## Background
A state training authority equips vocational colleges with robot cells, and buys by tender. Each cell needs a small six-axis industrial arm, bolted to a bench, which loads parts and moves grippers. Learners program it, so it will be driven to its end stops. Drives and controller come in a separate cabinet.

## Goals
- Reach 600 mm from the first axis to the wrist centre.
- Carry 1 kg in daily exercises and 3 kg at most; slower acceleration at 3 kg is accepted.
- Take a proof load of 90 N, downward on the tool face at full reach, without damage.
- Turn every axis at 400°/s or more, and the first through at least ±150°.
- Repeat a position within ±0.05 mm.
- Let a college technician replace a lead or a worn drive part without cutting a wire.

## Constraints
- 150 arms a year, at no more than €9,000 each without cabinet.
- Mass up to 30 kg, for two people to lift.
- Pointing forward, no wider than 220 mm, as two arms share a bench. The base with its plugs has 350 mm behind the first axis.
- The benches have four M10 threads on a 160 mm square.
- The grippers have four M4 screws on a 44 mm circle, a 4 mm pin midway between two of them, and a 24 mm spigot. They are electric, 24 V, with a nine-pin D-sub plug.
- Motor and encoder cables may not run outside the arm.
- Workshop dust and damp wiping must not harm the drives.
- The first three axes need mechanical stops that bear full drive torque. The arm must hold its pose when power is cut. ISO 10218-1 applies.
- Supply: 230 V single phase, fused at 10 A.
- The maker is a machine builder with machining, sheet-metal, welding and assembly shops. Regional suppliers cast, mould, print, extrude, forge, heat-treat and coat.

The designer's answer:

## What the load asks of each axis

The worst pose is the arm stretched out level. I set 250 mm from J2 to J3, 258 mm to the wrist centre and 86 mm to the tool face, with J2 96 mm ahead of J1. The reach is 96 + 250 + 258 = 604 mm.

- **3 kg at J2:** 3 × 9.81 × 0.594 m = 17.5 N m. The links add an estimated 31, so J2 must hold about 49 N m.
- **3 kg at J3:** 3 × 9.81 × 0.344 m = 10 N m, and about 19 with the links.
- **90 N proof load:** 53 + 31 = 84 N m at J2, and 31 + 9 = 40 N m at J3.

## Precise joints in a narrow arm

1. **Strain-wave reducers at all six joints.** A planetary gearbox with 3 arcminutes of play would let the tool face move 0.5 mm at 594 mm, five times the whole ±0.05 mm band. Each reducer has its own crossed-roller bearing, which carries the link; at J2, J3 and J5 a ball bearing on the far side helps.

2. **A belt between motor and reducer.** A 400 W motor in line with J2 is 114 mm long. Set outside the cheek wall, 63 mm from the arm's middle, it would end 177 mm out. With a belt the motor lies across the shoulder, and the covers end 97.6 mm out, so the arm is 195 mm wide.

3. **Motors and ratios.** The motors reach 6,300 rpm. Torques are the lower of the motor's, through the gearing at 70 % efficiency, and the reducer's limit.

| Axis | Motor | Belt teeth, reducer | Rated / peak N m | Speed |
|---|---|---|---|---|
| J1 | 400 W | 20:32, 50:1 | 44 / 73 | 450°/s |
| J2 | 400 W | 20:20, 80:1 | 61 / 96 | 450°/s |
| J3 | 150 W | 24:34, 50:1 | 23 / 44 | 514°/s |
| J4 | 50 W | 24:32, 50:1 | 7 / 22 | 553°/s |
| J5 | 50 W | 24:32, 50:1 | 7 / 18 | 553°/s |
| J6 | 50 W | 24:24, 50:1 | 5.5 / 16 | 720°/s |

   J2 holds 49 of its rated 61 N m and J3 19 of 23. Little is left for acceleration at 3 kg, so the controller lowers it. The motors add up to 1,100 W, against 2,300 VA from the supply. All have spring-applied brakes.

4. **The J6 motor stays in the forearm.** It is 87 mm long and 40 mm square, while the wrist body is a 30 mm thick disc. It drives a shaft on the J5 axis by belt, then a pair of mitre gears. Their 0.16 mm of play on a 10 mm radius, divided by 51, is 0.007 mm at the tool's bolt circle. The belt crosses J5, so the controller corrects J6 whenever J5 moves.

## A path for the wires

5. **Hollow J1 and J4.** A motor under J1 would close the way up, so it stands 110 mm behind the axis, in a rear box that ends at 208 mm. Straight plugs end at 299 mm. Twelve leads rise through an inner sleeve of 18 mm bore, which turns with the shoulder and keeps them off the fast shaft. Nine of them go on across J2 and seven across J3, through hollow stubs on the left; the main belts run on the right.

6. **Couplers in the leads.** The J1 and J4 belts encircle the harness. Twelve slim couplers in the base and four in the elbow part it, and at 7.5 mm across they pass both sleeves one by one. A nine-pin socket on the elbow serves the gripper.

## Ends of travel that survive a learner

7. **J1:** a steel lug in the shoulder meets a wedge-shaped steel block in the fixed ring at ±171°, 1° past the soft limit. Peak torque gives 73 / 0.054 m = 1.35 kN, or about 16 MPa on a urethane pad.

8. **J2 and J3:** 12 and 8 mm pins run in padded grooves. Peak forces are 96 / 0.0415 = 2.3 kN and 44 / 0.0385 = 1.1 kN. These peaks are the reducers' limits; the motors could give at least 132, 183 and 69 N m at J1 to J3, three times the rated values, so the drives must be capped. In a runaway at full speed the pads bottom out, and the lug or pin is meant to bend and be renewed. The dowel pins are through-hardened and may snap instead, so tougher ones must be chosen.

## Links and covers at 150 a year

9. **Sand-cast A356 for the five links.** Milling hollow links from solid would turn most of each block into chips, and die-casting tools would weigh on 150 pieces a year; neither suits a €9,000 arm. Iron has 2.7 times the density and would use up the mass margin. Walls are about 5 to 7 mm, with 1.2° of draft. Machining is kept to seats, reliefs, holes, openings, stop grooves and the faces where pieces meet.

10. **Moulded ABS side covers, one printed cap.** The shoulder, upper-arm and forearm covers each fit left and right, so one mould yields 300 a year. The elbow cap is needed once an arm and is sintered in PA12, without a tool. Foam gaskets are squeezed from 1.5 to 1 mm, and steel sleeves under the cover screws set that squeeze. The bottom plate has a gasket too: the base stands on four corner pads, and wiping water that runs through the 3.5 mm gap between them would otherwise reach the J1 belt and the couplers.

## How the pieces are made

- **Castings:** sand-cast round cores, milled, drilled and painted.
- **Ring, cartridges, J6 housing, bearing cap, pulleys:** turned 6061, then drilled or milled. Wrist body and J4 mount are milled.
- **Shafts, stubs, trunnion, spacers:** turned C45, with ground journals where bearings run.
- **J1 stop lug and block:** 42CrMo4, which takes the runaway blow.
- **Tool flange and cable sleeves:** turned stainless steel.
- **Motor plates:** laser-cut S235, thick enough to tap. The J1 bracket is also bent.
- **Flat covers:** laser-cut 5052. Gaskets and pads are laser-cut too.
- **Bought:** motors, reducers, belts, bearings, seals, mitre gears, connectors, couplers, cells and fasteners.

## Assembly and service

1. Build the input cartridges on the bench, with seal, bearings, shaft, wave generator and pulley.
2. Bolt the ring to the base. Lower the shoulder with the J1 reducer onto it, and screw from below.
3. Fit the J1 pulley from below, and its motor through the rear opening. Four jack screws tension the belt and four screws lock the bracket.
4. Slide the upper arm between the cheeks with its reducer in place. Fit cartridge, stub and stop pin from outside, then motor and belt. Repeat at the elbow.
5. Build the hand, fit it in the forearm's fork, and join the forearm to the elbow.
6. Pull in the harness, join the couplers, and tie it with the joints at mid-travel.
7. Tension the belts, fit the encoder cells, set each axis to zero at its marks and close the covers.

For service, the side covers expose the J2, J3, J5 and J6 belts; J1 is reached from the rear and, with the arm off its bench, from below; J4 from behind the elbow. The arm must be propped before a belt is slackened, as the motor's brake then no longer holds the link.

## Check against the brief

- **Reach 600 mm:** met, 604 mm.
- **1 kg daily, 3 kg at most:** 3 kg at the tool face is within rated holding torque by calculation. With its centre 100 mm further out J3 needs 22 of 23 N m, which isn't shown until the links, estimated at 9, are weighed; accelerations to be tested.
- **90 N proof load:** 84 of 96 N m at J2 and 40 of 44 at J3, both peak values; J3's margin hangs on the same estimate; to be tested.
- **400°/s on every axis:** met by calculation, 450°/s at the slowest.
- **First axis ±150°:** met, ±170°.
- **±0.05 mm:** to be tested.
- **30 kg:** estimated at 27 kg; to be weighed.
- **Width 220 mm:** met, 195 mm. **350 mm behind J1:** met, 299 mm.
- **Bench and gripper interfaces:** met, with four 11 mm holes on a 160 mm square, four M4 threads on a 44 mm circle, a 4 mm pin hole, a 24 mm bore and a nine-pin D-sub. The elbow socket is rated at 1 A, so a gripper that draws more needs its own supply; the buyer has yet to say what the grippers draw.
- **Cables inside:** met for motors and encoders. The gripper's own lead runs outside from the elbow.
- **Dust and wiping:** to be tested. The 1.5 mm gap between ring and shoulder is open, and water can stand in the undrained ring against the J1 reducer's own bearing seal; the ring needs a drain or the gap a skirt. Lip seals guard the reducers' input sides.
- **Stops on three axes:** fitted, to be tested. The wrist axes have soft limits only, and the controller must keep the hand off the base.
- **Pose held without power:** brakes on all six axes; to be tested. They sit on the motors, so a broken belt would let its link fall. Before release, the J2 and J3 belts need a tested life under brake stops with 3 kg and a renewal interval well inside it, and for J4 to J6 the blow of a falling hand with 3 kg has to be worked out.
- **ISO 10218-1:** to be assessed with the cabinet.
- **Service without cutting wires:** met for belts, motors and the leads beyond the couplers. Behind the signal socket the encoder leads are spliced to the back-up line, so those are replaced as one set with the socket. Reducers and gears come out once the harness is drawn; freeing their bonded bearings is to be tried.
- **230 V, 10 A:** the motors' 1,100 W are under half of the supply; drive losses, power factor and peaks are to be tested. All six at peak torque and top speed would draw about 3.3 kW, so the controller must limit their sum.
- **€9,000:** not costed; reducers, motors and castings must be quoted before release. Sand castings, shared covers, the untooled cap and three equal wrist motors serve it.

Two more trade-offs remain. The castings have heavy places that need many chills in the mould, and trial castings must be cut open to look for shrinkage. The upper arm's throat limits J3 to 252° of travel.

design.py (build123d, millimetres) builds the pieces and their assembly, and ends with product, the parts list, where each made piece names the folder of its shop programs. Its other words: bodies: what moves as one, the first standing still; joins: how the copies of a body hold; joints: a tree, each at 0 in the pose drawn; couples: gears, screws, belts and cables; cables: drawn only; order: each copy with the way it comes from, and how far; show: about six seconds of the product at work; stands: false if it is held, hung or bolted down; mounted: what a wall, door or bench holds; yearly: how many are made in a year; spec: the ratings, loads, sizes and flows of such a product; drives: what moves each axis; tools: tool points with their payload. Part 1 of 5:

FILE: design.py
"""Six-axis industrial arm: 600 mm reach, 3 kg, a timing belt and a strain-wave reducer at every joint."""

import functools
import math
from typing import NamedTuple

from build123d import *


# ---------------------------------------------------------------- axes
J2_X, J2_Z = 96, 358
UPPER_ARM, FOREARM, HAND = 250, 258, 86
J3_Z, J5_X = J2_Z + UPPER_ARM, J2_X + FOREARM
# The controller must also keep the hand off the base, which depends on several axes; a range can't say this
RANGE = {"J1": (-170, 170), "J2": (-65, 160), "J3": (-216, 36), "J4": (-200, 200), "J5": (-225, 45), "J6": (-360, 360)}

# ---------------------------------------------------------------- castings, fits and covers
DRAFT, EDGE_R, BLEND_R = 1.2, 3, 2  # the castings' sides lean away from the parting
STOCK, WALL, CORE_PRINT = 2, 5.5, 22
LEAD, FLOAT, WAVE_WASHER = 0.5, 0.6, 0.8  # lead-in chamfer; end room of a floating bearing, and the washer that is squeezed in it
SLIP, CLOSE, BOND = 0.04, 0.02, 0.02  # play on the diameter: of a pilot; of one that centres a wave generator, or a floating ring; of a bonded bearing
PRESS, K5, PIN_GRIP = 0.04, 0.008, 0.02  # grip on the diameter: of a sleeve, a journal and a pin
SEAL_LEAD, SEAL_WEB = (0.75, 2), 1  # the cone that a lip rides up, radial and long; the web that a seal is pressed against
KEY_SINK, KEY_ROOM = 0.6, 0.1  # share of a DIN 6885 key's height that lies in the shaft; room over it in the hub
GASKET, GASKET_GAP, GASKET_WIDTH = 1.5, 1, 5  # closed-cell foam: free, squeezed, wide
LIMITER_D, BIG_LIMITER_D, LOCK_WASHER = 5.7, 7, (4.1, 7.6, 0.9)
END_WASHERS, END_RECESS = {"End washer": (3.2, 15, 1.2), "Large end washer": (3.2, 20, 1.2)}, 2
COVER_WALL, COVER_SEAT, RECESS_D, RECESS_FLARE, BOSS_R = 2.5, 3, 9, 14, 5
LOBE_CORNER_R, ARM_CORNER_R, RECESS_ROOT_R, RECESS_FLOOR_R = 1.25, 3, 1, 0.8  # inside corners: of the two deep covers, behind a recess, and round its screw head
SCOOP_FOOT_R = 2  # at the foot of the shoulder cover's two scoops, against a notch
GATE_WIDTH, GATE_LAP, GATE_ROOM = 6, 1.5, 0.5  # the tab gate under a cover's rim, and the room that the gasket leaves round its vestige
PITCH = {2.5: 0.45, 3: 0.5, 4: 0.7, 5: 0.8, 6: 1, 8: 1.25}
CLEAR = {2.5: 2.9, 3: 3.4, 4: 4.5, 5: 5.5, 10: 11}
HEAD = {2.5: 4.5, 3: 5.5, 4: 7, 5: 8.5}
HEX_KEY = {2.5: 2, 3: 2.5, 4: 3, 5: 4}


# ---------------------------------------------------------------- bought units, at catalogue sizes
class Reducer(NamedTuple):
    """Hat-type strain-wave unit with crossed-roller bearing. Its brim lies on z = 0 and its circular spline ends at z = length."""
    size: str
    d: float
    length: float
    ring: float
    race: float
    ring_pcd: float
    ring_screw: float
    spline_d: float
    spline_pcd: float
    screws: int
    teeth_d: float
    bore: float
    key: float
    ratio: int
    grams: tuple  # flexspline, output bearing, circular spline, wave generator

    @property
    def mouth(self):
        return self.teeth_d + 2


class Motor(NamedTuple):
    """AC servo with brake and absolute encoder. Its flange lies on z = 0, the shaft points to +z, the plugs to +x."""
    watts: int
    side: float
    pilot: float
    pcd: float
    holes: tuple
    flange: float
    shaft: float
    reach: float
    keyway: tuple  # from, to, width
    stator: float
    brake: float
    encoder: float
    plug: float
    grams: int

    @property
    def length(self):
        return self.stator + self.brake + self.encoder


class Pulley(NamedTuple):
    """Keyed HTD pulley. From z = 0: its hub, then flange and teeth if the hub holds a set screw over the key; else teeth and flange, and an end screw clamps it."""
    pitch: int
    teeth: int
    bore: float
    hub_d: float
    hub: float
    face: float
    key: float
    screw: tuple = ()
    washer: str = "End washer"

    @property
    def clamp_hub(self):
        return bool(self.screw)

    @property
    def pitch_d(self):
        return self.pitch * self.teeth / math.pi

    @property
    def d(self):
        return round(self.pitch_d - 2 * HTD[self.pitch]["cord"], 2)

    @property
    def rim(self):
        return HTD[self.pitch]["rim"]

    @property
    def length(self):
        return self.hub + self.face + self.rim

    @property
    def middle(self):
        return self.hub + self.face / 2 + self.rim * self.clamp_hub

    @property
    def key_top(self):
        return self.bore / 2 + (1 - KEY_SINK) * self.key


# The groove of ISO 13050: a round root, flanks that open, and rounded tips
HTD = {3: dict(cord=0.38, tooth=1.75, root=1.05, deep=1.25, flank=8, tip=0.25, rim=1, back=1.2), 5: dict(cord=0.57, tooth=3, root=1.6, deep=2.2, flank=6, tip=0.5, rim=1.5, back=1.7)}
MOUTH_DEPTH, SPLINE_THREAD, FLAT = 3, 10, 0.5
R1 = Reducer("20 hollow shaft", 90, 33.5, 19, 76, 84, 3, 70, 62, 12, 51, 21, 0, 50, (70, 235, 470, 285))
R2 = Reducer("20", 90, 33.5, 19, 76, 84, 3, 70, 62, 12, 51, 12, 4, 80, (70, 235, 470, 95))
R3 = Reducer("17", 80, 32.5, 19.5, 66, 74, 3, 60, 54, 8, 43, 10, 3, 50, (60, 215, 355, 65))
R4 = Reducer("14 hollow shaft", 70, 28.5, 14, 56, 64, 3, 50, 44, 8, 36, 14, 0, 50, (45, 125, 200, 125))
R5 = Reducer("14 short", 65, 21, 14.5, 51, 58, 2.5, 50, 44, 8, 36, 8, 2, 50, (40, 115, 120, 40))  # a size 14 gear set; its maker supplies the outer ring to the hand's 65
M400 = Motor(400, 60, 50, 70, (45, 135, 225, 315), 6, 14, 30, (6, 26, 5), 62, 31, 21, 8, 1500)
M150 = Motor(150, 40, 30, 46, (45, 225), 5, 8, 25, (4, 20, 3), 72, 38, 18, 6, 800)
M50 = Motor(50, 40, 30, 46, (45, 225), 5, 8, 25, (4, 20, 3), 36, 34, 17, 6, 510)
BEARING = {"688": (8, 16, 5), "698": (8, 19, 6), "6901": (12, 24, 6), "6002": (15, 32, 9), "6804": (20, 32, 7), "6806": (30, 42, 7), "6808": (40, 52, 7)}
SEAL = {"J1": (30, 40, 4), "J2": (18, 26, 4), "J3": (15, 21, 3), "J4": (20, 26, 4), "J5": (12, 18, 3), "J6": (12, 18, 3)}
WAVE_WASHERS = {"6804": (26, 31.6), "6806": (36, 41.6), "6806 inner": (30.2, 33.4), "6808 inner": (40.2, 43.4)}  # bore and outside, for the ring that floats
BIG_MOTOR_PULLEY = Pulley(5, 20, 14, 26, 8, 12, 5, (4, 4))
J3_MOTOR_PULLEY = Pulley(3, 24, 8, 18, 6, 10, 3, (3, 4))
SMALL_MOTOR_PULLEY = Pulley(3, 24, 8, 18, 6, 7.5, 3, (3, 4))
J1_PULLEY = Pulley(5, 32, 30, 42, 8, 12, 4, (4, 4))
J2_PULLEY = Pulley(5, 20, 15, 20.4, 2.5, 12, 4, washer="Large end washer")
J3_PULLEY = Pulley(3, 34, 12, 15.8, 1.5, 10, 3)
J4_PULLEY = Pulley(3, 32, 20, 30, 6, 7.5, 3, (3, 4))
J5_PULLEY = Pulley(3, 32, 8, 11.4, 0.5, 7.5, 2)
J6_PULLEY = Pulley(3, 24, 8, 11.4, 0.5, 7.5, 2)
# Joint: motor pulley, reducer pulley, belt length, belt width
BELT = {"J1": (BIG_MOTOR_PULLEY, J1_PULLEY, 350, 10), "J2": (BIG_MOTOR_PULLEY, J2_PULLEY, 315, 10), "J3": (J3_MOTOR_PULLEY, J3_PULLEY, 393, 9),
        "J4": (SMALL_MOTOR_PULLEY, J4_PULLEY, 171, 6), "J5": (SMALL_MOTOR_PULLEY, J5_PULLEY, 342, 6), "J6": (SMALL_MOTOR_PULLEY, J6_PULLEY, 330, 6)}
MITRE_TEETH, MITRE_MODULE, MITRE_FACE, MITRE_BACK, MITRE_BORE, MITRE_HUB, MITRE_SCREW_AT, MITRE_BACKLASH = 20, 1, 4.5, 21, 6, 16, 17, 0.08
# Each hard stop is met 1 degree past its limit. Its urethane pads bear the drive's peak torque at 13 to 16 MPa; in a runaway at full speed
# they bottom out, and the steel lug or pin (20, 35 and 11 kN) bends, holds the link, and is renewed.
STOP_PIN = {"J1": (12, 20), "J2": (12, 40), "J3": (8, 28)}  # J1's is the shank of its lug
STOP_DEPTH, STOP_PAD = {"J1": 10, "J2": 14, "J3": 12}, {"J1": 3, "J2": 4, "J3": 4}
STOP_MARGIN, STOP_PLAY, STOP_BOSS, PAD_HORN = 1, 1, 4, 0.2
LUG_BLADE, LUG_COLLAR, STOP_BLOCK, BLOCK_WALL_X = 6, (14, 1), (47.5, 71, 14, 14), 62.5  # block: from and to along the radius, half its width, its height
BLOCK_PLAY = 0.16  # across the block in its milled pocket; the adhesive fills it
CELL_D, CELL_LENGTH = 14.5, 25  # 1/2 AA


def centres(joint):
    """The distance between the two pulleys at which the belt is taut."""
    small, large, length, _ = BELT[joint]
    free = length - math.pi * (small.pitch_d + large.pitch_d) / 2
    return (free + math.sqrt(free ** 2 - 2 * (large.pitch_d - small.pitch_d) ** 2)) / 4


# ---------------------------------------------------------------- base, about J1 on the table
COLUMN_R, COLUMN_TOP, BASE_WALL, BASE_BORE, BASE_FLANGE = 76, 212, 6.5, 104, 15
FOOT, FOOT_R, FOOT_TOP, FOOT_SEAT, FOOT_PAD, FOOT_PAD_H, FOOT_HOLES, FOOT_SEAT_SIDE, FOOT_SEAT_R, FOOT_ROOT = 190, 14, 19, 15.5, 33, 3.5, 160, 26, 10.5, 3.5  # four M10 on a square
BOX_REAR, BOX_HALF, BOX_TOP, BOX_EDGE_R, REAR_PLATE = -208, 68, 203.5, 3, 3
WAIST_X, WAIST_R, WAIST_EDGE_R = -66, 59, 14
PAD_LENGTH, PAD_HEIGHT, PAD_Z, PAD_TAB, PAD_HOLES = 86, 18, 197, 44, 72
REAR_SCREW_Y, REAR_SCREW_Z, REAR_FRAME = 56, (11.5, 195), 15
SOCKET_Z, SOCKET_FLANGE, SOCKET_FLANGE_T, SOCKET_HOLES, SOCKET_BODY, SOCKET_INSIDE, SOCKET_THREAD, SOCKET_OUT = (59, 125.5), 55, 4, 44, 40, 14, 45, 28
PLUG_NUT, PLUG_SHELL, PLUG_CLAMP = (55, 16, 32), [(45, 43), (30, 79.5), (26, 91)], (80, 89, 14.5)  # diameters and distances from the plate
BOTTOM_OPENING, BOTTOM_PLATE_D, BOTTOM_PLATE, BOTTOM_SEAT, BOTTOM_PCD = 116, 142, COVER_SEAT, 8, 130
LUG_X, LUG_Y, LUG_Z, JACK_Z, LUG_T, EARTH_Z, EARTH_STUD = -174, 53, (114, 125), (105, 134), 12, 92, (-42, 92)
FOOT_SPOT_D, FOOT_SPOT_Z, FOOT_DOWEL, FOOT_DOWEL_AT = 20, 13.5, 6, 68
ANCHOR_X, ANCHOR_SIZE, ANCHOR_LIFT, ANCHOR_LOOP = -112, 19, 12.5, 16
COUPLER_X, COUPLER_D, COUPLER_LENGTH, COUPLER_PITCH = -140, 7.5, 24, 7.6
SOCKET_KEYS, SOCKET_KEY = {"power": (90, 170), "signal": (90, 230)}, (2, 1.5)  # where the two keys of each pair stand; their width and height
RING_D, RING_TOP, RING_HOLE_Z, RING_HOLE_D = 150, 228, 217, 5
RING_PCD, RING_FLOOR, RING_PLAY, J1_STOP_R = 133, 8.5, 0.1, 54
J1_BRIM = 232
J1_SPLINE = J1_BRIM - R1.length
J1_MOTOR_Z, J1_BELT_Z, J1_BRACKET, J1_BRACKET_HALF, J1_TAKE_UP = 148, 169, 4, 46, 3
J1_SLEEVE, J1_SLEEVE_END, J1_SLEEVE_TOP = (18, 20, 26, 34), 158, 246  # bore, outside, spigot, flange
SLEEVE_FLANGE, SLEEVE_RELIEF = 2, 2.5
GROMMET = {"J1": (15, 10), "J4": (8.8, 6)}  # bore on the bundle, and length

# ---------------------------------------------------------------- shoulder, about J1 on the table
SHOULDER_BOTTOM, SHOULDER_HALF, SHOULDER_REAR, SHOULDER_FRONT, SHOULDER_FLOOR, SHOULDER_BOSS = 229.5, 59.5, -76, 64.5, 7, 243
LEAN, LOBE_R, LOWER_LOBE, LOWER_LOBE_R = 38.5, 53.5, 110, 57.5
CHEEK_IN, CHEEK_WEB, CHEEK_OUT = 57, 63, 82
# Outlines are strings drawn round circles (x, y, radius); a negative radius is a hollow.
LOBES = [(0, 0, LOBE_R), (51, -76, -37), (LOWER_LOBE, 0, LOWER_LOBE_R), (51, 76, -37)]
LOBE_SCREWS = [(-47.5, 0), (9, 46), (9, -46), (66.5, 37), (66.5, -37), (131, 47), (131, -47)]
LOBE_ROWS = [(0, 0, 0), (4, 0.2, 0.4), (7.5, 1, 2), (10.5, 2.6, 5.2), (13, 4.6, 10.5), (14.6, 6.2, 18)]  # height, inset at J2, inset at the lower lobe
LOBE_BAND, LOBE_STEP, LOBE_STEP_RUN = [(0, 0, 46.5), (80, -117.5, -95), (88, -72.5, -50), (168, -64, 26), (168, 64, 26), (88, 72.5, -50), (80, 117.5, -95)], 4.5, 3.5
SLOPE_Z, SLOPE_LENGTH, SLOPE_ANGLE, BATTERY_COVER, SLOPE_HALF, SLOPE_WALL = 290.5, 70, 45, COVER_SEAT, 70, 6
SHOULDER_PLAN = [(-56, -22, 20), (-36.5, -34, 26), (32.5, -28, 32), (32.5, 28, 32), (-36.5, 34, 26), (-56, 22, 20)]
SHOULDER_CHIN, CHIN_R, ROOF_R, SHOULDER_ROOF = 282, 6, 30, [(47.5, 318.5), (7, 338.5), (-10, 342)]
BATTERY_SCREWS = [(8, 22), (8, -22), (63, 45), (63, -45)]  # along the slope and across it
BATTERY_OUTLINE = [(6, -26, 5), (35, -50, 5), (64, -50, 5), (64, 50, 5), (35, 50, 5), (6, 26, 5)]
BATTERY_WINDOW = [(10.5, -9, 6), (32, -35, 8), (49, -35, 8), (49, 35, 8), (32, 35, 8), (10.5, 9, 6)]
J2_BELT_LEAN, J2_MOTOR_TURN, J2_PLATE_D, J2_PLATE, J2_PLATE_R, J2_PLUG_Y, TUNNEL_D, CABLE_WINDOW = 36, 25, 84, 4, 36.5, 16, 93, (0, 281, 32)
POCKET_X, POCKET_TOP, BOARD_X, BOARD_Z, BOARD_SCREW_Y, BOARD_SIZE, BOARD_T = -50.5, 258, -45, 272, 24, (17, 58), 1.6

# ---------------------------------------------------------------- upper arm, about J2
HUB_R, HUB_HALF, TRUNK_TOP, ARM_R = 57, 55, 86, 47.5
# The two lower corners and their screws are drawn in, so that J2's rear stop acts 3 degrees before they would meet the shoulder's lobes
ARM = [(0, UPPER_ARM, ARM_R), (-293.5, 192, -250), (202.5, 105, 250), (-22.5, 96, 25), (-12, 81.5, 25), (0, 76, 20), (12, 81.5, 25), (22.5, 96, 25), (-202.5, 105, 250), (293.5, 192, -250)]
ARM_SCREWS = [(0, UPPER_ARM + 41), (37.5, 215), (-37.5, 215), (38.5, 154), (-38.5, 154), (31.5, 76), (-31.5, 76)]
ARM_ROWS = [(0, 0), (3, 0.3), (5.7, 1.5), (8.2, 4.2), (11, 8.6), (14.6, 15.5)]  # height, inset
ARM_SCOOP, ARM_STEP, ARM_STEP_RUN = [(46, 226), (32, 208), (23, 175), (22, 140), (24.5, 100), (31, 76), (46, 58)], 5.4, 7
FORK_IN, FORK_WEB, THROAT_TOP, THROAT_SADDLE, THROAT_LIP = 66.8, 73, 190, 142, 110
J2_SPLINE, J3_SPLINE = HUB_HALF + 1, 66
J3_MOTOR_Y, J2_STOP_R, J2_STOP_AT, J3_STOP_R, J3_STOP_AT, ARM_SADDLE_Z, LOBE_SADDLE = 68, 41.5, 270, 38.5, 20, 196, 53
MARK_W, MARK_DEEP = 4, 1.5
SPOT_D, SPOT_DEEP, SPOT_OFF = 2, 1, 4  # the zero marks of the other axes, to each side of their joint
ARM_ANCHOR, ARM_BUNDLE_Y = 48, 22  # up the front wall, and to the left

# ---------------------------------------------------------------- elbow, about J3
ELBOW_REAR, ELBOW_FRONT, ELBOW_HALF, ELBOW_TOP, ELBOW_BOTTOM, NECK_R, NECK_HALF, NECK_X = -63.5, 74, 46, 56.5, -73, 53, 46, 62.5
ELBOW_SECTION = [(31, ELBOW_TOP + 1), (ELBOW_HALF, 45), (ELBOW_HALF, -48), (35, ELBOW_BOTTOM - 1)]
HUMP_X, CHIN_X = (35, 49), 49
DRUM_R, DRUM_HALF, RECESS_X, RECESS_HALF, RECESS_R, RECESS_FLOOR = 45, 65, (27, 58), 42, 15, 34
ELBOW_PINS, ELBOW_PIN_D, ELBOW_PIN_TOP, ELBOW_BLOCK = [(45, 22), (45, -29)], 10, 56, (11, 30, 40)
CAP_SIDE = [(-63.5, 56.5), (-68, 55), (-74, 45), (-80, 21), (-82, -4), (-81, -26), (-75.5, -55), (-70, -68), (-63.5, -73)]
CAP_ROWS = [(0, 1), (4, 0.97), (8, 0.9), (12, 0.8), (16, 0.64), (19, 0.42)]  # depth, share of the width
CAP_SCREWS = [(38.5, 40), (-38.5, 40), (40.5, -9.5), (-40.5, -9.5), (31, -65.5), (-31, -65.5)]
USER_X, USER_SIZE, USER_NECK, USER_HOLES, USER_CUT = 12, (33, 16, 5.5), 2.5, 25, (19, 11)  # D-sub 9, shell size E
HATCH_X, HATCH = 17, (35, 48)
HATCH_FLANGE, HATCH_TAB = (2, 1.5), (7, 10)  # width and thickness of the plug's flange, length and width of its tab
ELBOW_BUNDLE_Y, ELBOW_ANCHORS, ELBOW_COUPLER_X, ELBOW_LOOP_X = 16, (4, -51), -27, -67
ELBOW_ROOM_HALF, J4_WALL, J4_MOTOR_X, J4_POST_Y, J4_POST_Z, J4_BELT_X, J4_MOUNT_D = 28, 47, 21.5, 21.5, -19, 35.5, 52
J4_BRIM = 83
J4_SPLINE = J4_BRIM - R4.length
J4_SLEEVE, J4_SLEEVE_END = (11.4, 13.2, 18, 25), 22  # bore, outside, spigot, flange

# ---------------------------------------------------------------- forearm and wrist, about J5
FORE_REAR, FORE_OUT, FORE_COVER_TOP, NOSE_R, FORE_HALF = ELBOW_FRONT + 1 - FOREARM, 52, 60, 41, 52.5
FORE = [(0, 0, NOSE_R), (10, 241.5, -200), (-76, -7.5, 60), (-155, 44.5, 8), (-163.5, 36, 8), (-152.5, 0, 20), (-163.5, -36, 8), (-155, -44.5, 8), (-76, 7.5, 60), (10, -241.5, -200)]
FORE_CROWN = [(0, 0, 26.5), (10, 241.5, -214.5), (-76, -7.5, 45.5), (-149.5, 34, 4), (-153, 30.5, 4), (-152, 0, 6), (-153, -30.5, 4), (-149.5, -34, 4), (-76, 7.5, 45.5), (10, -241.5, -214.5)]
FORE_SCREWS = [(36.5, 0), (-62.5, 46), (-62.5, -46), (-161, 42.5), (-161, -42.5)]
FORE_COVER_RIM, SLOT_X, SLOT_HALF, SLOT_R = 2, -92, 36.5, 10
WRIST_HALF, WRIST_GAP, WRIST_NECK, WRIST_NECK_HALF, BARREL_D, BARREL = 15, 0.5, 44, 26, 65, 13.5
FORE_WALL, FORE_MOTOR_Y, FORE_MOTOR_Z, FORE_BELT_Y = 12.5, 31.5, 21, 51.25
PLATE, PLATE_EARS, PLATE_EAR_R, SLOT_TRAVEL = 4, [(26, -5), (-26, 12)], 5.5, 3
PORT_ANGLES, PORT_D, PORT_DEPTH, NECK_HOLES, NECK_HOLE_Z = (0, 30), 12, 6, 14, -39
FLANGE_D, FLANGE_BORE, FLANGE_BORE_DEPTH, FLANGE_PIN, FLANGE_PIN_AT, SPLINE_PILOT = 65, 24, 5, 4, 157.5, 1
J6_BRIM = WRIST_NECK + BARREL
FLANGE_T = HAND - J6_BRIM - R5.length + SPLINE_PILOT
WRIST_BORE, WRIST_PILOT, WRIST_WALL, BARREL_SPIGOT, BARREL_SCREWS = 34, 3, 3, 23, (18, 9.5)
STUB_BORE, STUB_PILOT, STUB_FLANGE, STUB_FLANGE_T, STUB_PCD, STUB_REACH = 32, 48, 66, 4, 57, 8.5
SADDLE_W, SADDLE_H, SADDLE_T, SADDLE_FOOT, SADDLE_LONG, SADDLE_HOLES, SADDLE_SPOT, BUNDLE_LIFT = 15, 19.5, 1, 13, 10, 34, 46, 12.3


# ================================================================ tools of the drawing board
def polar(r, angle):
    return r * math.cos(math.radians(angle)), r * math.sin(math.radians(angle))


def circle_of(pcd, count, start=None):
    """A bolt circle that straddles the axes."""
    return [polar(pcd / 2, (180 / count if start is None else start) + 360 * k / count) for k in range(count)]


def corners(x, y):
    return [(x, y), (-x, y), (-x, -y), (x, -y)]


def level(z, way=1):
    """A face that looks up, or down; its x is X."""
    return Plane((0, 0, z), (1, 0, 0), (0, 0, way))


def flank(y, way=None, x=0, z=0):
    """A face that looks along Y, outward unless way says otherwise; its x is X, and its y is Z on the right (-Y) side."""
    return Plane((x, y, z), (1, 0, 0), (0, way or math.copysign(1, y), 0))


def end(x, way=1):
    """A face that looks along X; its y is Z."""
    return Plane((x, 0, 0), (0, way, 0), (way, 0, 0))


def on_flank(spots, y):
    """Places given as (x, z), on flank(y)."""
    return [(x, -z if y > 0 else z) for x, z in spots]


def inset(circles, by):
    return [(x, y, r - by) for x, y, r in circles]


def tangents(circles):
    """Where a string drawn counter-clockwise round the circles meets and leaves each of them."""
    normals = []
    for (x0, y0, r0), (x1, y1, r1) in zip(circles, circles[1:] + circles[:1]):
        normals.append(math.atan2(y1 - y0, x1 - x0) - math.acos((r0 - r1) / math.hypot(x1 - x0, y1 - y0)))
    arcs = []
    for (x, y, r), a, b in zip(circles, normals[-1:] + normals[:-1], normals):
        turn = (b - a) % math.tau if r > 0 else -((a - b) % math.tau)
        arcs.append([(x + r * math.cos(t), y + r * math.sin(t)) for t in (a, a + turn / 2, b)])
    return arcs


def outline(circles, plane=Plane.XY):
    arcs = tangents(circles)
    with BuildSketch(plane) as sketch:
        with BuildLine():
            for arc, following in zip(arcs, arcs[1:] + arcs[:1]):
                ThreePointArc(*arc)
                Line(arc[-1], following[0])
        make_face()
    return sketch.sketch


def polygon(points, plane=Plane.XY, radius=0):
    with BuildSketch(plane) as sketch:
        area = sum(a[0] * b[1] - b[0] * a[1] for a, b in zip(points, points[1:] + points[:1]))
        Polygon(*(points if area > 0 else points[::-1]), align=None)
        if radius:
            fillet(sketch.vertices(), radius)
    return sketch.sketch


def box(x0, x1, y0, y1, plane=Plane.XY, radius=0):
    return polygon([(x0, y0), (x1, y0), (x1, y1), (x0, y1)], plane, radius)


def discs(spots, d, plane=Plane.XY):
    with BuildSketch(plane) as sketch:
        with Locations(*spots):
            Circle(d / 2)
    return sketch.sketch


def disc(d, plane=Plane.XY):
    return discs([(0, 0)], d, plane)


def drafted(sketch, depth, parting):
    """The sketch on the parting plane, drawn out of the sand both ways."""
    with BuildPart() as part:
        extrude(sketch, depth, taper=DRAFT)
        mirror(about=Plane.XY)
    return parting.location * part.part


def chamfered(profile):
    """Corners (r, z) or (r, z, chamfer) of a turned outline, as plain points."""
    points = []
    for before, corner, after in zip(profile[-1:] + profile[:-1], profile, profile[1:] + profile[:1]):
        for other in (before, after) if len(corner) > 2 else ():
            share = corner[2] / math.dist(corner[:2], other[:2])
            points.append((corner[0] + (other[0] - corner[0]) * share, corner[1] + (other[1] - corner[1]) * share))
        points += [corner] if len(corner) == 2 else []
    return points


def turned(profile, plane=Plane.XY):
    with BuildPart() as part:
        revolve(polygon(chamfered(profile), Plane.XZ), Axis.Z)
    return part.part if plane is Plane.XY else plane.location * part.part


class Holes(NamedTuple):
    """Round cuts at spots of a face, into the metal. kind: drill, tap (through), blind (tapped), ream, dowel (blind, reamed), seat (bored H7) or pocket."""
    plane: Plane
    spots: list
    d: float
    depth: float
    kind: str = "drill"
    above: float = 0

    @property
    def drilled(self):
        """Diameter and full depth of the drill."""
        if self.kind in ("tap", "blind"):
            return round(self.d - PITCH[self.d], 2), self.depth + (3 * PITCH[self.d] if self.kind == "blind" else 0)
        return round(self.d - 0.2, 1) if self.kind in ("ream", "dowel") else self.d, self.depth

    def places(self, lift=0):
        return [self.plane.location * Pos(x, y, lift) for x, y in self.spots]


def seat(plane, d, depth):
    return Holes(plane, [(0, 0)], d, depth, "seat")


def bearing_bore(name):
    return BEARING[name][1] + BOND


def bearing_seat(plane, name, extra=0):
    return seat(plane, bearing_bore(name), BEARING[name][2] + extra)


def pin_hole(plane, spot, joint, depth):
    return Holes(plane, [spot], STOP_PIN[joint][0] - PIN_GRIP, depth, "ream")


def zero_spot(plane, x, y):
    """One of the two spots that stand in line when an axis is at zero."""
    return Holes(plane, [(x, y)], SPOT_D, SPOT_DEEP, above=1)


def pin_boss(holes, depth):
    """The metal round a stop pin, kept out of the core that is being built."""
    extrude(discs(holes.spots, round(holes.d) + 2 * STOP_BOSS, holes.plane), -depth, mode=Mode.SUBTRACT)


def pocket(plane, d, depth, spots=((0, 0),), above=0):
    return Holes(plane, list(spots), d, depth, "pocket", above)


def cut(*patterns):
    """Cuts hole patterns out of the piece that is being built."""
    for holes in patterns:
        r, (core, deep) = holes.d / 2, holes.drilled
        wall = [(r + LEAD, 0), (r, -LEAD)] if holes.kind in ("seat", "ream") else [(r, holes.above)]
        point = (0, -deep - core / 2 * math.tan(math.radians(20)))
        floor = {"blind": [(core / 2, -holes.depth), (core / 2, -deep), point], "dowel": [point]}.get(holes.kind, [(0, -holes.depth)])
        tool = turned([(0, holes.above), *wall, (r, -holes.depth), *floor])
        add([place * tool for place in holes.places()], mode=Mode.SUBTRACT)


def face_off(plane, size=500):
    """Takes away all stock that stands above a machined face."""
    extrude(box(-size, size, -size, size, plane), 4 * STOCK, mode=Mode.SUBTRACT)


class Groove(NamedTuple):
    """The arc that a stop pin runs in."""
    plane: Plane
    r: float
    start: float
    stop: float
    width: float
    depth: float


def groove_floor(groove):
    with BuildSketch(groove.plane.offset(-groove.depth)) as sketch:
        with BuildLine():
            path = CenterArc((0, 0), groove.r, groove.start, groove.stop - groove.start)
        SlotArc(path, groove.width)
    return sketch.sketch


def cut_groove(groove):
    extrude(groove_floor(groove), groove.depth, dir=groove.plane.z_dir, mode=Mode.SUBTRACT)


def stop_groove(plane, r, pin, joint):
    """In a link's left face, for a pin in the cheek at that angle; a pad lies in each end."""
    extra = STOP_MARGIN + pad_angle(joint, r)
    return Groove(plane, r, pin - RANGE[joint][1] - extra, pin - RANGE[joint][0] + extra, STOP_PIN[joint][0] + STOP_PLAY, STOP_DEPTH[joint])


def pad_angle(joint, r):
    """From the middle of the pin, as it meets its pad, to the middle of the groove's round end."""
    return math.degrees((STOP_PAD[joint] - STOP_PLAY / 2) / r)


# ================================================================ base
RIGHT, LEFT = -1, 1
SIDE_VIEW = flank(0, RIGHT)
BASE_REAR = BOX_REAR + REAR_PLATE + GASKET_GAP
REAR_OPENING = (BASE_WALL + 1 - BOX_HALF, BOX_HALF - BASE_WALL - 1, REAR_SCREW_Z[0] + 7, REAR_SCREW_Z[1] - 7)
WAIST_Y = math.sqrt((COLUMN_R + WAIST_R) ** 2 - WAIST_X ** 2)
BASE_TOP = {
    "pilot bore": seat(level(COLUMN_TOP), BASE_BORE, BASE_FLANGE + 6),
    "ring screws": Holes(level(COLUMN_TOP), circle_of(RING_PCD, 8), 5, 10, "blind")}
BASE_UNDER = {
    "plate seat": pocket(level(FOOT_PAD_H, -1), BOTTOM_PLATE_D + 1, BOTTOM_SEAT - FOOT_PAD_H),
    "plate screws": Holes(level(BOTTOM_SEAT, -1), circle_of(BOTTOM_PCD, 4), 4, 7.5, "blind"),
    "foot holes": Holes(level(0, -1), corners(FOOT_HOLES / 2, FOOT_HOLES / 2), CLEAR[10], FOOT_TOP),
    "dowel holes": Holes(level(0, -1), corners(FOOT_DOWEL_AT, FOOT_DOWEL_AT)[::2], FOOT_DOWEL, 8, "dowel")}
BOLT_SEATS = pocket(level(FOOT_TOP), FOOT_SPOT_D, FOOT_TOP - FOOT_SPOT_Z, BASE_UNDER["foot holes"].spots)
BASE_BACK = {
    "plate screws": Holes(end(BASE_REAR, -1), [(y, z) for y in (-REAR_SCREW_Y, 0, REAR_SCREW_Y) for z in REAR_SCREW_Z], 5, 9, "blind"),
    "bracket screws": Holes(end(LUG_X, -1), [(y, z) for y in (-LUG_Y, LUG_Y) for z in LUG_Z], 5, LUG_T, "tap"),
    "earth screw": Holes(end(LUG_X, -1), [(-LUG_Y, EARTH_Z)], 4, LUG_T, "tap")}
BASE_SIDE = {way: {
    "M8 holes": Holes(flank(way * COLUMN_R, z=PAD_Z), [(-PAD_HOLES / 2, 0), (PAD_HOLES / 2, 0)], 8, 14, "blind"),
    "dowel hole": Holes(flank(way * COLUMN_R, z=PAD_Z), [(0, 0)], 6, 6, "dowel")} for way in (RIGHT, LEFT)}
LUG_BOX = (LUG_Y - 7, BOX_HALF - 1, EARTH_Z - 7, JACK_Z[1] + 7)


def base_plan(wall, rear, z):
    """Column, hollow waist and rear box."""
    touch = Vector(WAIST_X, WAIST_Y).normalized() * (COLUMN_R - wall)
    with BuildSketch(level(z)) as plan:
        Circle(COLUMN_R - wall)
        add(box(rear, touch.X, wall - BOX_HALF, BOX_HALF - wall))
        with Locations((WAIST_X, WAIST_Y), (WAIST_X, -WAIST_Y)):
            Circle(WAIST_R + wall, mode=Mode.SUBTRACT)
        fillet([v for v in plan.vertices() if rear + 1 < v.X < WAIST_X], WAIST_EDGE_R - wall)
    return plan.sketch


@functools.cache
def base_outside():
    """As it comes out of the sand, parted on y = 0."""
    rear, top, low = BASE_REAR - STOCK - 1.5, COLUMN_TOP + STOCK + 1.6, -STOCK - 2
    with BuildPart() as body:
        extrude(base_plan(0, rear - 5, low - 5), top + 20)
        add(drafted(polygon([(rear, -STOCK), (FOOT, -STOCK), (FOOT, BOX_TOP), (rear, BOX_TOP)]), COLUMN_R + 1, SIDE_VIEW), mode=Mode.INTERSECT)
        fillet([e for e in body.edges() if e.bounding_box().min.Z > BOX_TOP - 3 and e.bounding_box().max.X < -40 and e.bounding_box().size.X > 3 and abs(e.center().Y) > 50], BOX_EDGE_R)
    with BuildPart() as head:
        extrude(disc(2 * COLUMN_R, level(BOX_TOP - 10)), 30)
        add(drafted(box(-FOOT, FOOT, 0, top), COLUMN_R + 1, SIDE_VIEW), mode=Mode.INTERSECT)
    with BuildPart() as foot:
        add(drafted(box(-FOOT / 2 - 1, FOOT / 2 + 1, low, 3 * FOOT_TOP), FOOT / 2, SIDE_VIEW))
        fillet([e for e in foot.edges() if abs(e.center().Y) > FOOT / 2 - 1 and e.bounding_box().size.X < 1], FOOT_R)
    with BuildPart() as root:
        add(drafted(box(-2 * FOOT, FOOT, low - 3, FOOT_TOP), FOOT / 2 + 5, SIDE_VIEW))
        extrude(base_plan(0, rear, 0), 2 * FOOT_TOP)
        fillet([e for e in root.edges() if abs(e.center().Z - FOOT_TOP) < 2.5 and e.bounding_box().size.Y + abs(e.center().Y) > 1 and rear - 1 < e.bounding_box().min.X and e.bounding_box().max.X < COLUMN_R + 1], FOOT_ROOT)
        add(foot.part, mode=Mode.INTERSECT)
        corner = FOOT / 2 - FOOT_SEAT_SIDE
        recess = Pos(corner, corner, FOOT_SEAT + 0.3) * Rot(-DRAFT, 0, DRAFT) * Solid.extrude(box(0, FOOT, 0, FOOT, radius=FOOT_SEAT_R).face(), (0, 0, 3 * FOOT_ROOT))
        add([side for half in (recess, recess.mirror(Plane.YZ)) for side in (half, half.mirror(Plane.XZ))], mode=Mode.SUBTRACT)
    with BuildPart() as part:
        add([body.part, head.part, root.part])
        a, b, tab = PAD_LENGTH / 2 + 0.4, PAD_HEIGHT / 2 + 0.4, PAD_TAB / 2 + 0.4
        pad = polygon([(-a, -b), (a, -b), (a, b), (tab, b), (tab, top - PAD_Z - 2), (-tab, top - PAD_Z - 2), (-tab, b), (-a, b)], radius=2)
        with BuildPart(mode=Mode.PRIVATE) as lug:
            extrude(pad, 22, taper=DRAFT)
        right = flank(22 - COLUMN_R - STOCK, z=PAD_Z).location * lug.part
        add([right, right.mirror(Plane.XZ)])
    return part.part


@functools.cache
def base_room():
    """The core, with its prints at the top, the bottom and the rear."""
    inner, floor, roof = COLUMN_R - BASE_WALL, FOOT_PAD_H + BASE_WALL, BOX_TOP - BASE_WALL - 1
    neck, under = BASE_BORE / 2 - STOCK, COLUMN_TOP - BASE_FLANGE
    with BuildPart() as room:
        extrude(base_plan(BASE_WALL, BASE_REAR + REAR_FRAME, floor), roof - floor)
        fillet([e for e in room.edges() if e.bounding_box().size.Z < 0.1 and e.bounding_box().size.X > 3], 4)
        add(turned([(BOTTOM_OPENING / 2, 0), (inner + 4, 0), (inner + 4, FOOT_TOP + 4), (inner, FOOT_TOP + 4), (inner - 3, FOOT_TOP + 1), (BOTTOM_OPENING / 2, FOOT_TOP + 1)]), mode=Mode.SUBTRACT)
        add(turned([(neck, under), (neck + 3, under - 1), (inner + 4, under - 12), (inner + 4, COLUMN_TOP), (neck, COLUMN_TOP)]), mode=Mode.SUBTRACT)
        add(turned([(0, -STOCK - CORE_PRINT), (BOTTOM_OPENING / 2 - 1, -STOCK - CORE_PRINT), (BOTTOM_OPENING / 2 - 1, under - 30), (neck - 0.5, under - 25), (neck - 0.5, COLUMN_TOP + CORE_PRINT), (0, COLUMN_TOP + CORE_PRINT)]))
        extrude(box(*REAR_OPENING, end(BASE_REAR - CORE_PRINT), 6), CORE_PRINT + REAR_FRAME + 5)
        for way in (RIGHT, LEFT):
            extrude(box(way * LUG_BOX[0], way * LUG_BOX[1], *LUG_BOX[2:], end(LUG_X), 3), LUG_T, mode=Mode.SUBTRACT)
    return room.part


def make_base():
    with BuildPart() as part:
        add(base_outside())
        add(base_room(), mode=Mode.SUBTRACT)
        for plane in (level(COLUMN_TOP), level(0, -1), end(BASE_REAR, -1)):
            face_off(plane)
        for way in (RIGHT, LEFT):
            extrude(box(-PAD_LENGTH, PAD_LENGTH, -PAD_HEIGHT, PAD_HEIGHT, flank(way * COLUMN_R, z=PAD_Z)), 2 * STOCK, mode=Mode.SUBTRACT)
        with BuildSketch():  # the relief between the corner pads
            Rectangle(3 * FOOT, 3 * FOOT)
            with Locations(*corners(FOOT / 2 + 1 - FOOT_PAD / 2, FOOT / 2 + 1 - FOOT_PAD / 2)):
                Rectangle(FOOT_PAD + 2, FOOT_PAD + 2, mode=Mode.SUBTRACT)
        extrude(amount=FOOT_PAD_H, mode=Mode.SUBTRACT)
        cut(*BASE_TOP.values(), *BASE_UNDER.values(), BOLT_SEATS, *BASE_BACK.values(), *BASE_SIDE[RIGHT].values(), *BASE_SIDE[LEFT].values())
    return part.part


# ================================================================ shoulder
def cheek(y, way=None):
    """A face of the shoulder's cheek, about J2; its x runs down the lobes."""
    x, z = polar(1, 180 + LEAN)
    return Plane((J2_X, y, J2_Z), (x, 0, z), (0, way or math.copysign(1, y), 0))


def shifted(plane, x, y=0, turn=0):
    return Plane(plane.location * Pos(x, y) * Rot(0, 0, turn))


SHOULDER_PARTING = Plane(cheek(0, RIGHT).origin, cheek(0, RIGHT).x_dir, -cheek(0, RIGHT).y_dir)
SLOPE = Plane((SHOULDER_REAR, 0, SLOPE_Z), (math.cos(math.radians(SLOPE_ANGLE)), 0, math.sin(math.radians(SLOPE_ANGLE))), (-math.sin(math.radians(SLOPE_ANGLE)), 0, math.cos(math.radians(SLOPE_ANGLE)))).offset(-BATTERY_COVER - GASKET_GAP)
J2_MOTOR = shifted(cheek(-CHEEK_WEB), *polar(centres("J2"), J2_BELT_LEAN - LEAN), -LEAN - J2_MOTOR_TURN)
J2_PLATE_SPOTS = [polar(J2_PLATE_R, a) for a in (0, 90, 180)]
FLOOR = level(SHOULDER_BOTTOM, -1)
J1_PIN_TOP = SHOULDER_BOTTOM + STOP_PIN["J1"][1]
SHOULDER_UNDER = {
    "reducer seat": seat(FLOOR, R1.d, J1_BRIM - SHOULDER_BOTTOM),
    "bearing seat": bearing_seat(level(J1_BRIM, -1), "6806"),
    "ring relief": pocket(level(J1_BRIM + BEARING["6806"][2], -1), J1_SLEEVE[3] + 2, SLEEVE_RELIEF),
    "sleeve seat": seat(level(J1_BRIM + BEARING["6806"][2] + SLEEVE_RELIEF, -1), J1_SLEEVE[2], 6),
    "reducer screws": Holes(level(J1_BRIM, -1), circle_of(R1.ring_pcd, R1.screws), 3, 7, "blind"),
    "stop pin": pin_hole(FLOOR, (J1_STOP_R, 0), "J1", J1_PIN_TOP - SHOULDER_BOTTOM + 1)}
SHOULDER_SIDE = {
    RIGHT: {"cartridge face": pocket(cheek(-CHEEK_WEB - STOCK), R2.spline_d + 4, STOCK, above=3),
            "cartridge bore": seat(cheek(-CHEEK_WEB), R2.mouth, 10),
            "reducer screws": Holes(cheek(-CHEEK_WEB), circle_of(R2.spline_pcd, R2.screws), CLEAR[3], 10),
            "motor plate face": pocket(J2_MOTOR.offset(STOCK), J2_PLATE_D + 2.5, STOCK, above=3),
            "motor plate screws": Holes(J2_MOTOR, J2_PLATE_SPOTS, 4, 12, "tap")},
    LEFT: {"stub face": pocket(cheek(CHEEK_WEB + STOCK), STUB_FLANGE + 2, STOCK, above=CHEEK_OUT - CHEEK_WEB),
           "stub bore": seat(cheek(CHEEK_WEB), STUB_PILOT, 8),
           "stub screws": Holes(cheek(CHEEK_WEB), circle_of(STUB_PCD, 4), 4, 8, "tap"),
           "stop pin": pin_hole(cheek(CHEEK_OUT), polar(J2_STOP_R, J2_STOP_AT - 180 + LEAN), "J2", CHEEK_OUT - CHEEK_IN + 1),
           "saddle face": pocket(cheek(CHEEK_WEB + STOCK), SADDLE_SPOT, STOCK, [(LOBE_SADDLE, 0)], 3),
           "saddle screws": Holes(cheek(CHEEK_WEB), [(LOBE_SADDLE, v * SADDLE_HOLES / 2) for v in (-1, 1)], 3, 7, "tap")}}
for way, features in SHOULDER_SIDE.items():
    features["cover screws"] = Holes(cheek(way * CHEEK_OUT), LOBE_SCREWS, 4, 9, "blind")
SHOULDER_SLOPE = {"cover screws": Holes(SLOPE, BATTERY_SCREWS, 4, 7, "blind")}
SHOULDER_MARK = Holes(end(J2_X + LOBE_R), [(CHEEK_IN + MARK_W - 1, J2_Z)], MARK_W, 1)
SHOULDER_SPOT = zero_spot(end(SHOULDER_REAR, -1), 0, SHOULDER_BOTTOM + SPOT_OFF)
SHOULDER_INSIDE = {"board screws": Holes(level(BOARD_Z), [(BOARD_X, way * BOARD_SCREW_Y) for way in (RIGHT, LEFT)], 3, 6, "blind")}
CELL_SPOTS = [(POCKET_X + x, y) for x, y in corners(CELL_D / 2 + 0.1, CELL_D / 2 + 0.1)]


def shoulder_side_view(stock):
    """Seen from the right: flat bottom, a roof that the upper arm sweeps over, and the slope of the battery cover."""
    low, high = (SLOPE.offset(stock).from_local_coords((s, 0, 0)) for s in (-12, SLOPE_LENGTH + 3))
    bottom = SHOULDER_BOTTOM - stock
    return [(low.X, bottom), (SHOULDER_FRONT + 2, bottom), (SHOULDER_FRONT + 2, SHOULDER_CHIN), *SHOULDER_ROOF, (high.X, high.Z), (low.X, low.Z)]


def side_pocket(circles, screws, plane, depth):
    """The room behind a side cover, with a boss at each screw."""
    with BuildSketch(plane) as sketch:
        add(outline(inset(circles, WALL)))
        add(discs(screws, 2 * BOSS_R), mode=Mode.SUBTRACT)
    with BuildPart() as room:
        extrude(sketch.sketch, depth)
    return room.part


@functools.cache
def shoulder_outside():
    """As it comes out of the sand, parted on the plane through both lobes."""
    with BuildSketch() as side:
        add(polygon(shoulder_side_view(STOCK)))
        fillet([v for v in side.vertices() if v.X > 0 and v.Y > SHOULDER_CHIN + 1], ROOF_R)
    side_view = Solid.extrude((flank(70, RIGHT).location * side.sketch).face(), (0, -140, 0))
    with BuildPart() as column:
        extrude(outline(SHOULDER_PLAN, level(SHOULDER_BOTTOM - 10)), 140)
        add(side_view, mode=Mode.INTERSECT)
        fillet([e for e in column.edges() if e.bounding_box().min.Z > SHOULDER_CHIN and e.center().X > SHOULDER_FRONT - 0.1], CHIN_R)
        extrude(disc(TUNNEL_D, J2_MOTOR), -2 * CHEEK_WEB)
        add(side_view, mode=Mode.INTERSECT)
        add(drafted(box(-200, 300, -SHOULDER_HALF, SHOULDER_HALF), 140, SHOULDER_PARTING), mode=Mode.INTERSECT)
    with BuildPart() as lobes:
        extrude(outline(LOBES, cheek(0, RIGHT)), 2 * CHEEK_OUT, both=True)
        add(drafted(box(-100, 200, CHEEK_IN, CHEEK_OUT + STOCK + 1), 70, SHOULDER_PARTING), mode=Mode.INTERSECT)
        mirror(about=Plane.XZ)
    with BuildPart() as boss:  # the J2 reducer bears on it
        extrude(disc(R2.spline_d, cheek(0, RIGHT)), CHEEK_WEB)
        add(drafted(box(-100, 100, J2_SPLINE - STOCK - 0.5, CHEEK_OUT), 70, SHOULDER_PARTING), mode=Mode.INTERSECT)
    with BuildPart() as part:
        add([column.part, lobes.part, boss.part])
    return part.part

@functools.cache
def shoulder_room():
    """The core, with its prints in both cheeks and in the battery window."""
    with BuildSketch(SIDE_VIEW) as side:
        add(polygon(shoulder_side_view(WALL - SLOPE_WALL)))
        offset(amount=-WALL, kind=Kind.INTERSECTION)
        fillet(side.vertices(), 4)
    with BuildPart() as room:
        extrude(outline(inset(SHOULDER_PLAN, WALL), level(SHOULDER_BOTTOM + SHOULDER_FLOOR)), 140)
        extrude(disc(TUNNEL_D - 2 * WALL, J2_MOTOR), -2 * CHEEK_WEB)
        extrude(side.sketch, SHOULDER_HALF - WALL - 1, both=True, mode=Mode.INTERSECT)
        add(turned([(0, SHOULDER_BOTTOM), (R1.d / 2 + 3.5, SHOULDER_BOTTOM), (R1.d / 2 + 3.5, SHOULDER_BOSS, 2), (0, SHOULDER_BOSS)]), mode=Mode.SUBTRACT)
        extrude(disc(J1_SLEEVE[3] + 4, FLOOR), SHOULDER_BOTTOM - J1_SLEEVE_TOP, mode=Mode.SUBTRACT)
        pin_boss(SHOULDER_UNDER["stop pin"], J1_PIN_TOP - SHOULDER_BOTTOM)
        well = [(x, y, CELL_D / 2 + 0.4) for x, y in CELL_SPOTS]
        extrude(outline(inset(well, -4), level(SHOULDER_BOTTOM)), POCKET_TOP - SHOULDER_BOTTOM, mode=Mode.SUBTRACT)
        extrude(discs(SHOULDER_INSIDE["board screws"].spots, 2 * BOSS_R + 1, level(SHOULDER_BOTTOM)), BOARD_Z - SHOULDER_BOTTOM, mode=Mode.SUBTRACT)
        extrude(outline(well, level(SHOULDER_BOSS)), BOARD_Z - SHOULDER_BOSS)
        extrude(discs(BATTERY_SCREWS, 2 * BOSS_R + 1, SLOPE), -13, mode=Mode.SUBTRACT)
        extrude(outline(BATTERY_WINDOW, SLOPE.offset(-SLOPE_WALL - 2)), SLOPE_WALL + CORE_PRINT)
        for way in (RIGHT, LEFT):
            add(side_pocket(LOBES, LOBE_SCREWS, cheek(way * (CHEEK_WEB + STOCK)), CHEEK_OUT - CHEEK_WEB + CORE_PRINT))
            extrude(disc(SHOULDER_SIDE[way]["stub bore" if way == LEFT else "cartridge bore"].d - 2 * STOCK, cheek(way * (J2_SPLINE - 4))), 20)
        pin = SHOULDER_SIDE[LEFT]["stop pin"]
        pin_boss(pin._replace(plane=pin.plane.offset(CORE_PRINT + STOCK)), CORE_PRINT + STOCK + CHEEK_OUT - CHEEK_WEB)
        half = M400.side / 2 + 2
        extrude(box(-half, half, -half, half, J2_MOTOR.offset(-12), 10.5), 18)
        extrude(box(0, half + M400.plug, J2_PLUG_Y - 7.5, J2_PLUG_Y + 7.5, J2_MOTOR.offset(-12), 3), 18)
        extrude(disc(2 * CABLE_WINDOW[2], flank(SHOULDER_HALF - 12, LEFT, *CABLE_WINDOW[:2])), 25)
    return room.part


def make_shoulder():
    with BuildPart() as part:
        add(shoulder_outside())
        add(shoulder_room(), mode=Mode.SUBTRACT)
        for plane in (FLOOR, cheek(CHEEK_OUT), cheek(-CHEEK_OUT)):
            face_off(plane)
        extrude(box(-20, SLOPE_LENGTH + 20, -SLOPE_HALF, SLOPE_HALF, SLOPE), 2 * STOCK, mode=Mode.SUBTRACT)
        extrude(disc(R2.spline_d + 4, cheek(-J2_SPLINE, LEFT)), 2 * STOCK, mode=Mode.SUBTRACT)
        cut(*SHOULDER_UNDER.values(), *SHOULDER_SIDE[RIGHT].values(), *SHOULDER_SIDE[LEFT].values(), *SHOULDER_SLOPE.values(), *SHOULDER_INSIDE.values(), SHOULDER_MARK, SHOULDER_SPOT)
    return part.part


# ================================================================ upper arm
FRONT_VIEW = end(0)
J2_BRIM = J2_SPLINE - R2.length
J3_MOTOR = shifted(flank(-J3_MOTOR_Y), 0, UPPER_ARM - centres("J3"), 90)
SUPPORT = BEARING["6808"]
J2_GROOVE = stop_groove(flank(HUB_HALF), J2_STOP_R, J2_STOP_AT, "J2")


def reducer_well(plane, unit, deep, pilot=6.5):
    """A reducer sunk in a link: clearance round its outer ring, a pilot for its brim, and the tapped bolt circle."""
    floor = plane.offset(-deep)
    return {"reducer well": pocket(plane, unit.d + 1.2, deep - pilot),
            "reducer seat": seat(floor.offset(pilot), unit.d, pilot),
            "reducer screws": Holes(floor, circle_of(unit.ring_pcd, unit.screws), 3, 7, "blind")}


def support_seat(plane):
    return {"bearing seat": bearing_seat(plane, "6808", 0.5), "cable way": pocket(plane.offset(-SUPPORT[2] - 0.5), SUPPORT[1] - 4, 5)}


ARM_SIDE = {
    RIGHT: {**reducer_well(flank(-HUB_HALF), R2, HUB_HALF - J2_BRIM),
            "cartridge face": pocket(flank(-FORK_WEB - STOCK, z=UPPER_ARM), R3.spline_d + 4, STOCK, above=3),
            "cartridge bore": seat(flank(-FORK_WEB, z=UPPER_ARM), R3.mouth, 10),
            "J3 screws": Holes(flank(-FORK_WEB, z=UPPER_ARM), circle_of(R3.spline_pcd, R3.screws), CLEAR[3], 10),
            "motor plate face": pocket(J3_MOTOR.offset(STOCK), 62, STOCK, above=3),
            "ear faces": pocket(J3_MOTOR.offset(STOCK), 2 * PLATE_EAR_R + SLOT_TRAVEL + 2, STOCK, PLATE_EARS, 3),
            "motor plate screws": Holes(J3_MOTOR, PLATE_EARS, 4, 7, "tap")},
    LEFT: {**support_seat(flank(HUB_HALF)),
           "stub face": pocket(flank(FORK_WEB + STOCK, z=UPPER_ARM), STUB_FLANGE + 1, STOCK, above=CHEEK_OUT - FORK_WEB),
           "stub bore": seat(flank(FORK_WEB, z=UPPER_ARM), STUB_PILOT, 8),
           "stub screws": Holes(flank(FORK_WEB, z=UPPER_ARM), circle_of(STUB_PCD, 4), 4, 8, "tap"),
           "stop pin": pin_hole(flank(CHEEK_OUT, z=UPPER_ARM), polar(J3_STOP_R, J3_STOP_AT), "J3", CHEEK_OUT - FORK_IN + 1),
           "saddle face": pocket(flank(FORK_WEB + STOCK, z=ARM_SADDLE_Z), SADDLE_SPOT, STOCK, above=3),
           "saddle screws": Holes(flank(FORK_WEB, z=ARM_SADDLE_Z), [(v * SADDLE_HOLES / 2, 0) for v in (-1, 1)], 3, 8, "tap")}}
for way, features in ARM_SIDE.items():
    features["cover screws"] = Holes(flank(way * CHEEK_OUT), on_flank(ARM_SCREWS, way), 4, 9, "blind")
ZERO_MARK = Holes(flank(HUB_HALF), [(HUB_R + MARK_W / 2 - MARK_DEEP, 0)], MARK_W, 8, "pocket", 3)
ARM_SPOT = zero_spot(level(UPPER_ARM + ARM_R), 0, -FORK_IN - SPOT_OFF)
TRUNK, TRUNK_WALL = [(0, 0, HUB_R), (0, TRUNK_TOP + 4, ARM_R - 1)], WALL + 0.5


def throat(wall):
    """The saddle between the cheeks, in which the elbow swings; lower at front and back, where the forearm dips into it."""
    with BuildPart() as part:
        for x in (-ARM_R - 2, 0, ARM_R + 2):
            half = FORK_IN + (wall or abs(x) * math.tan(math.radians(DRAFT)))
            with BuildSketch(end(x)):
                with BuildLine():
                    deep = THROAT_TOP - (THROAT_LIP if x else THROAT_SADDLE) + wall
                    EllipticalCenterArc((0, THROAT_TOP), half, deep, start_angle=180, arc_size=180)
                    Polyline((half, THROAT_TOP), (half, 2 * UPPER_ARM), (-half, 2 * UPPER_ARM), (-half, THROAT_TOP))
                make_face()
        loft(ruled=True)
    return part.part


@functools.cache
def arm_outside():
    """As it comes out of the sand, parted on x = 0."""
    def slab(y0, y1):
        return drafted(box(y0, y1, -100, 400), 70, FRONT_VIEW)

    with BuildPart() as trunk:
        extrude(outline(TRUNK, SIDE_VIEW), CHEEK_OUT, both=True)
        add(slab(0.6 - HUB_HALF, HUB_HALF - 0.6), mode=Mode.INTERSECT)
        fillet([e for e in trunk.edges() if abs(e.center().Y) > HUB_HALF - 3 and e.bounding_box().size.X > 1], 2.5)
    with BuildPart() as hub:
        extrude(disc(2 * LOBE_R, SIDE_VIEW), CHEEK_OUT, both=True)
        add(slab(-HUB_HALF - STOCK - 1, HUB_HALF + STOCK + 1), mode=Mode.INTERSECT)
    with BuildPart() as boss:  # the J3 reducer bears on it
        extrude(disc(R3.spline_d, flank(0, RIGHT, z=UPPER_ARM)), CHEEK_OUT)
        add(slab(-FORK_WEB, STOCK + 0.5 - J3_SPLINE), mode=Mode.INTERSECT)
    with BuildPart() as part:
        extrude(outline(ARM, SIDE_VIEW), 2 * CHEEK_OUT, both=True)
        add(slab(-CHEEK_OUT - STOCK - 1, CHEEK_OUT + STOCK + 1), mode=Mode.INTERSECT)
        add(trunk.part)
        fillet([e for e in part.edges() for b in [e.bounding_box()] if HUB_R - 2 < b.min.Z and b.max.Z < TRUNK_TOP and b.size.Y < 5 and abs(e.center().Y) < HUB_HALF], BLEND_R)
        add(throat(0), mode=Mode.SUBTRACT)
        fillet([e for e in part.edges() if e.center().Z > THROAT_LIP and abs(e.center().Y) < FORK_IN + 2 and e.bounding_box().size.Z > 1 and abs(e.center().X) > ARM_R / 2], EDGE_R)
        add([hub.part, boss.part])
    return part.part


@functools.cache
def arm_room():
    """The core, with its prints in both cheeks and in the left side of the hub."""
    with BuildPart() as room:
        extrude(outline(inset(ARM, WALL), SIDE_VIEW), CHEEK_OUT + CORE_PRINT, both=True)
        for way in (RIGHT, LEFT):
            extrude(discs(on_flank(ARM_SCREWS, way), 2 * BOSS_R, flank(way * (CHEEK_OUT - 16))), 16 + CORE_PRINT, mode=Mode.SUBTRACT)
        add(throat(FORK_WEB + STOCK - FORK_IN), mode=Mode.SUBTRACT)
        pin = ARM_SIDE[LEFT]["stop pin"]
        pin_boss(pin._replace(plane=pin.plane.offset(CORE_PRINT)), CORE_PRINT + CHEEK_OUT - FORK_WEB)
        with BuildSketch(J3_MOTOR.offset(-6)):  # the wall that carries the J3 motor
            Rectangle(200, 200)
            RectangleRounded(M150.side + 4, M150.side + 4, 4, mode=Mode.SUBTRACT)
            with Locations((-M150.side / 2, 0)):
                RectangleRounded(2 * M150.plug + 4, 14, 3, mode=Mode.SUBTRACT)
        extrude(amount=6 + STOCK, mode=Mode.SUBTRACT)
        extrude(outline(inset(TRUNK, TRUNK_WALL), flank(J2_BRIM * RIGHT + 10.5, LEFT)).mirror(Plane.XY), HUB_HALF - 10 + J2_BRIM - 10.5, dir=(0, 1, 0))
        rib, back = J2_GROOVE.width / 2 + 4, HUB_HALF - J2_GROOVE.depth - 4  # a rib behind the stop groove
        add(turned([(J2_STOP_R - rib, back, 3), (J2_STOP_R + rib + 1, back), (J2_STOP_R + rib + 1, HUB_HALF), (J2_STOP_R - rib, HUB_HALF)], flank(0, LEFT)), mode=Mode.SUBTRACT)
        extrude(disc(SUPPORT[1] - 4 - 2 * STOCK, flank(HUB_HALF - 12)), 12 + CORE_PRINT)
        extrude(disc(R3.mouth - 2 * STOCK, flank(4 - J3_SPLINE, z=UPPER_ARM)), 20)
        extrude(disc(STUB_PILOT - 2 * STOCK, flank(J3_SPLINE - 4, z=UPPER_ARM)), 20)
    return room.part


def well_core(y, unit):
    """The short core of a reducer's well."""
    return turned([(0, STOCK), (unit.d / 2 - STOCK, STOCK, 2), (unit.d / 2 - STOCK, unit.length + CORE_PRINT), (0, unit.length + CORE_PRINT)], flank(-y))


def make_upper_arm():
    with BuildPart() as part:
        add(arm_outside())
        add([arm_room(), well_core(J2_BRIM, R2)], mode=Mode.SUBTRACT)
        for way in (RIGHT, LEFT):
            face_off(flank(way * CHEEK_OUT))
            extrude(disc(2 * LOBE_R + 2, flank(way * HUB_HALF)), 2 * STOCK, mode=Mode.SUBTRACT)
        extrude(disc(R3.spline_d + 4, flank(-J3_SPLINE, LEFT, z=UPPER_ARM)), 2 * STOCK, mode=Mode.SUBTRACT)
        cut(*ARM_SIDE[RIGHT].values(), *ARM_SIDE[LEFT].values(), ZERO_MARK, ARM_SPOT)
        cut_groove(J2_GROOVE)
    return part.part


# ================================================================ elbow
J3_BRIM = J3_SPLINE - R3.length
J3_GROOVE = stop_groove(flank(DRUM_HALF), J3_STOP_R, J3_STOP_AT, "J3")
ELBOW_ROOF, ELBOW_WALL, MOUNT_FACE_D = ELBOW_TOP - 1.5, WALL + 0.5, J4_MOUNT_D + 3
ELBOW_SIDE = {
    RIGHT: {**reducer_well(flank(-DRUM_HALF), R3, DRUM_HALF - J3_BRIM),
            "reducer screws": Holes(flank(-J3_BRIM), circle_of(R3.ring_pcd, R3.screws), 3, J3_BRIM - ELBOW_ROOM_HALF + 1, "tap")},
    LEFT: {**support_seat(flank(DRUM_HALF)),
           "fixture holes": Holes(flank(ELBOW_PIN_TOP), on_flank(ELBOW_PINS, LEFT), 4, 9, "blind")}}
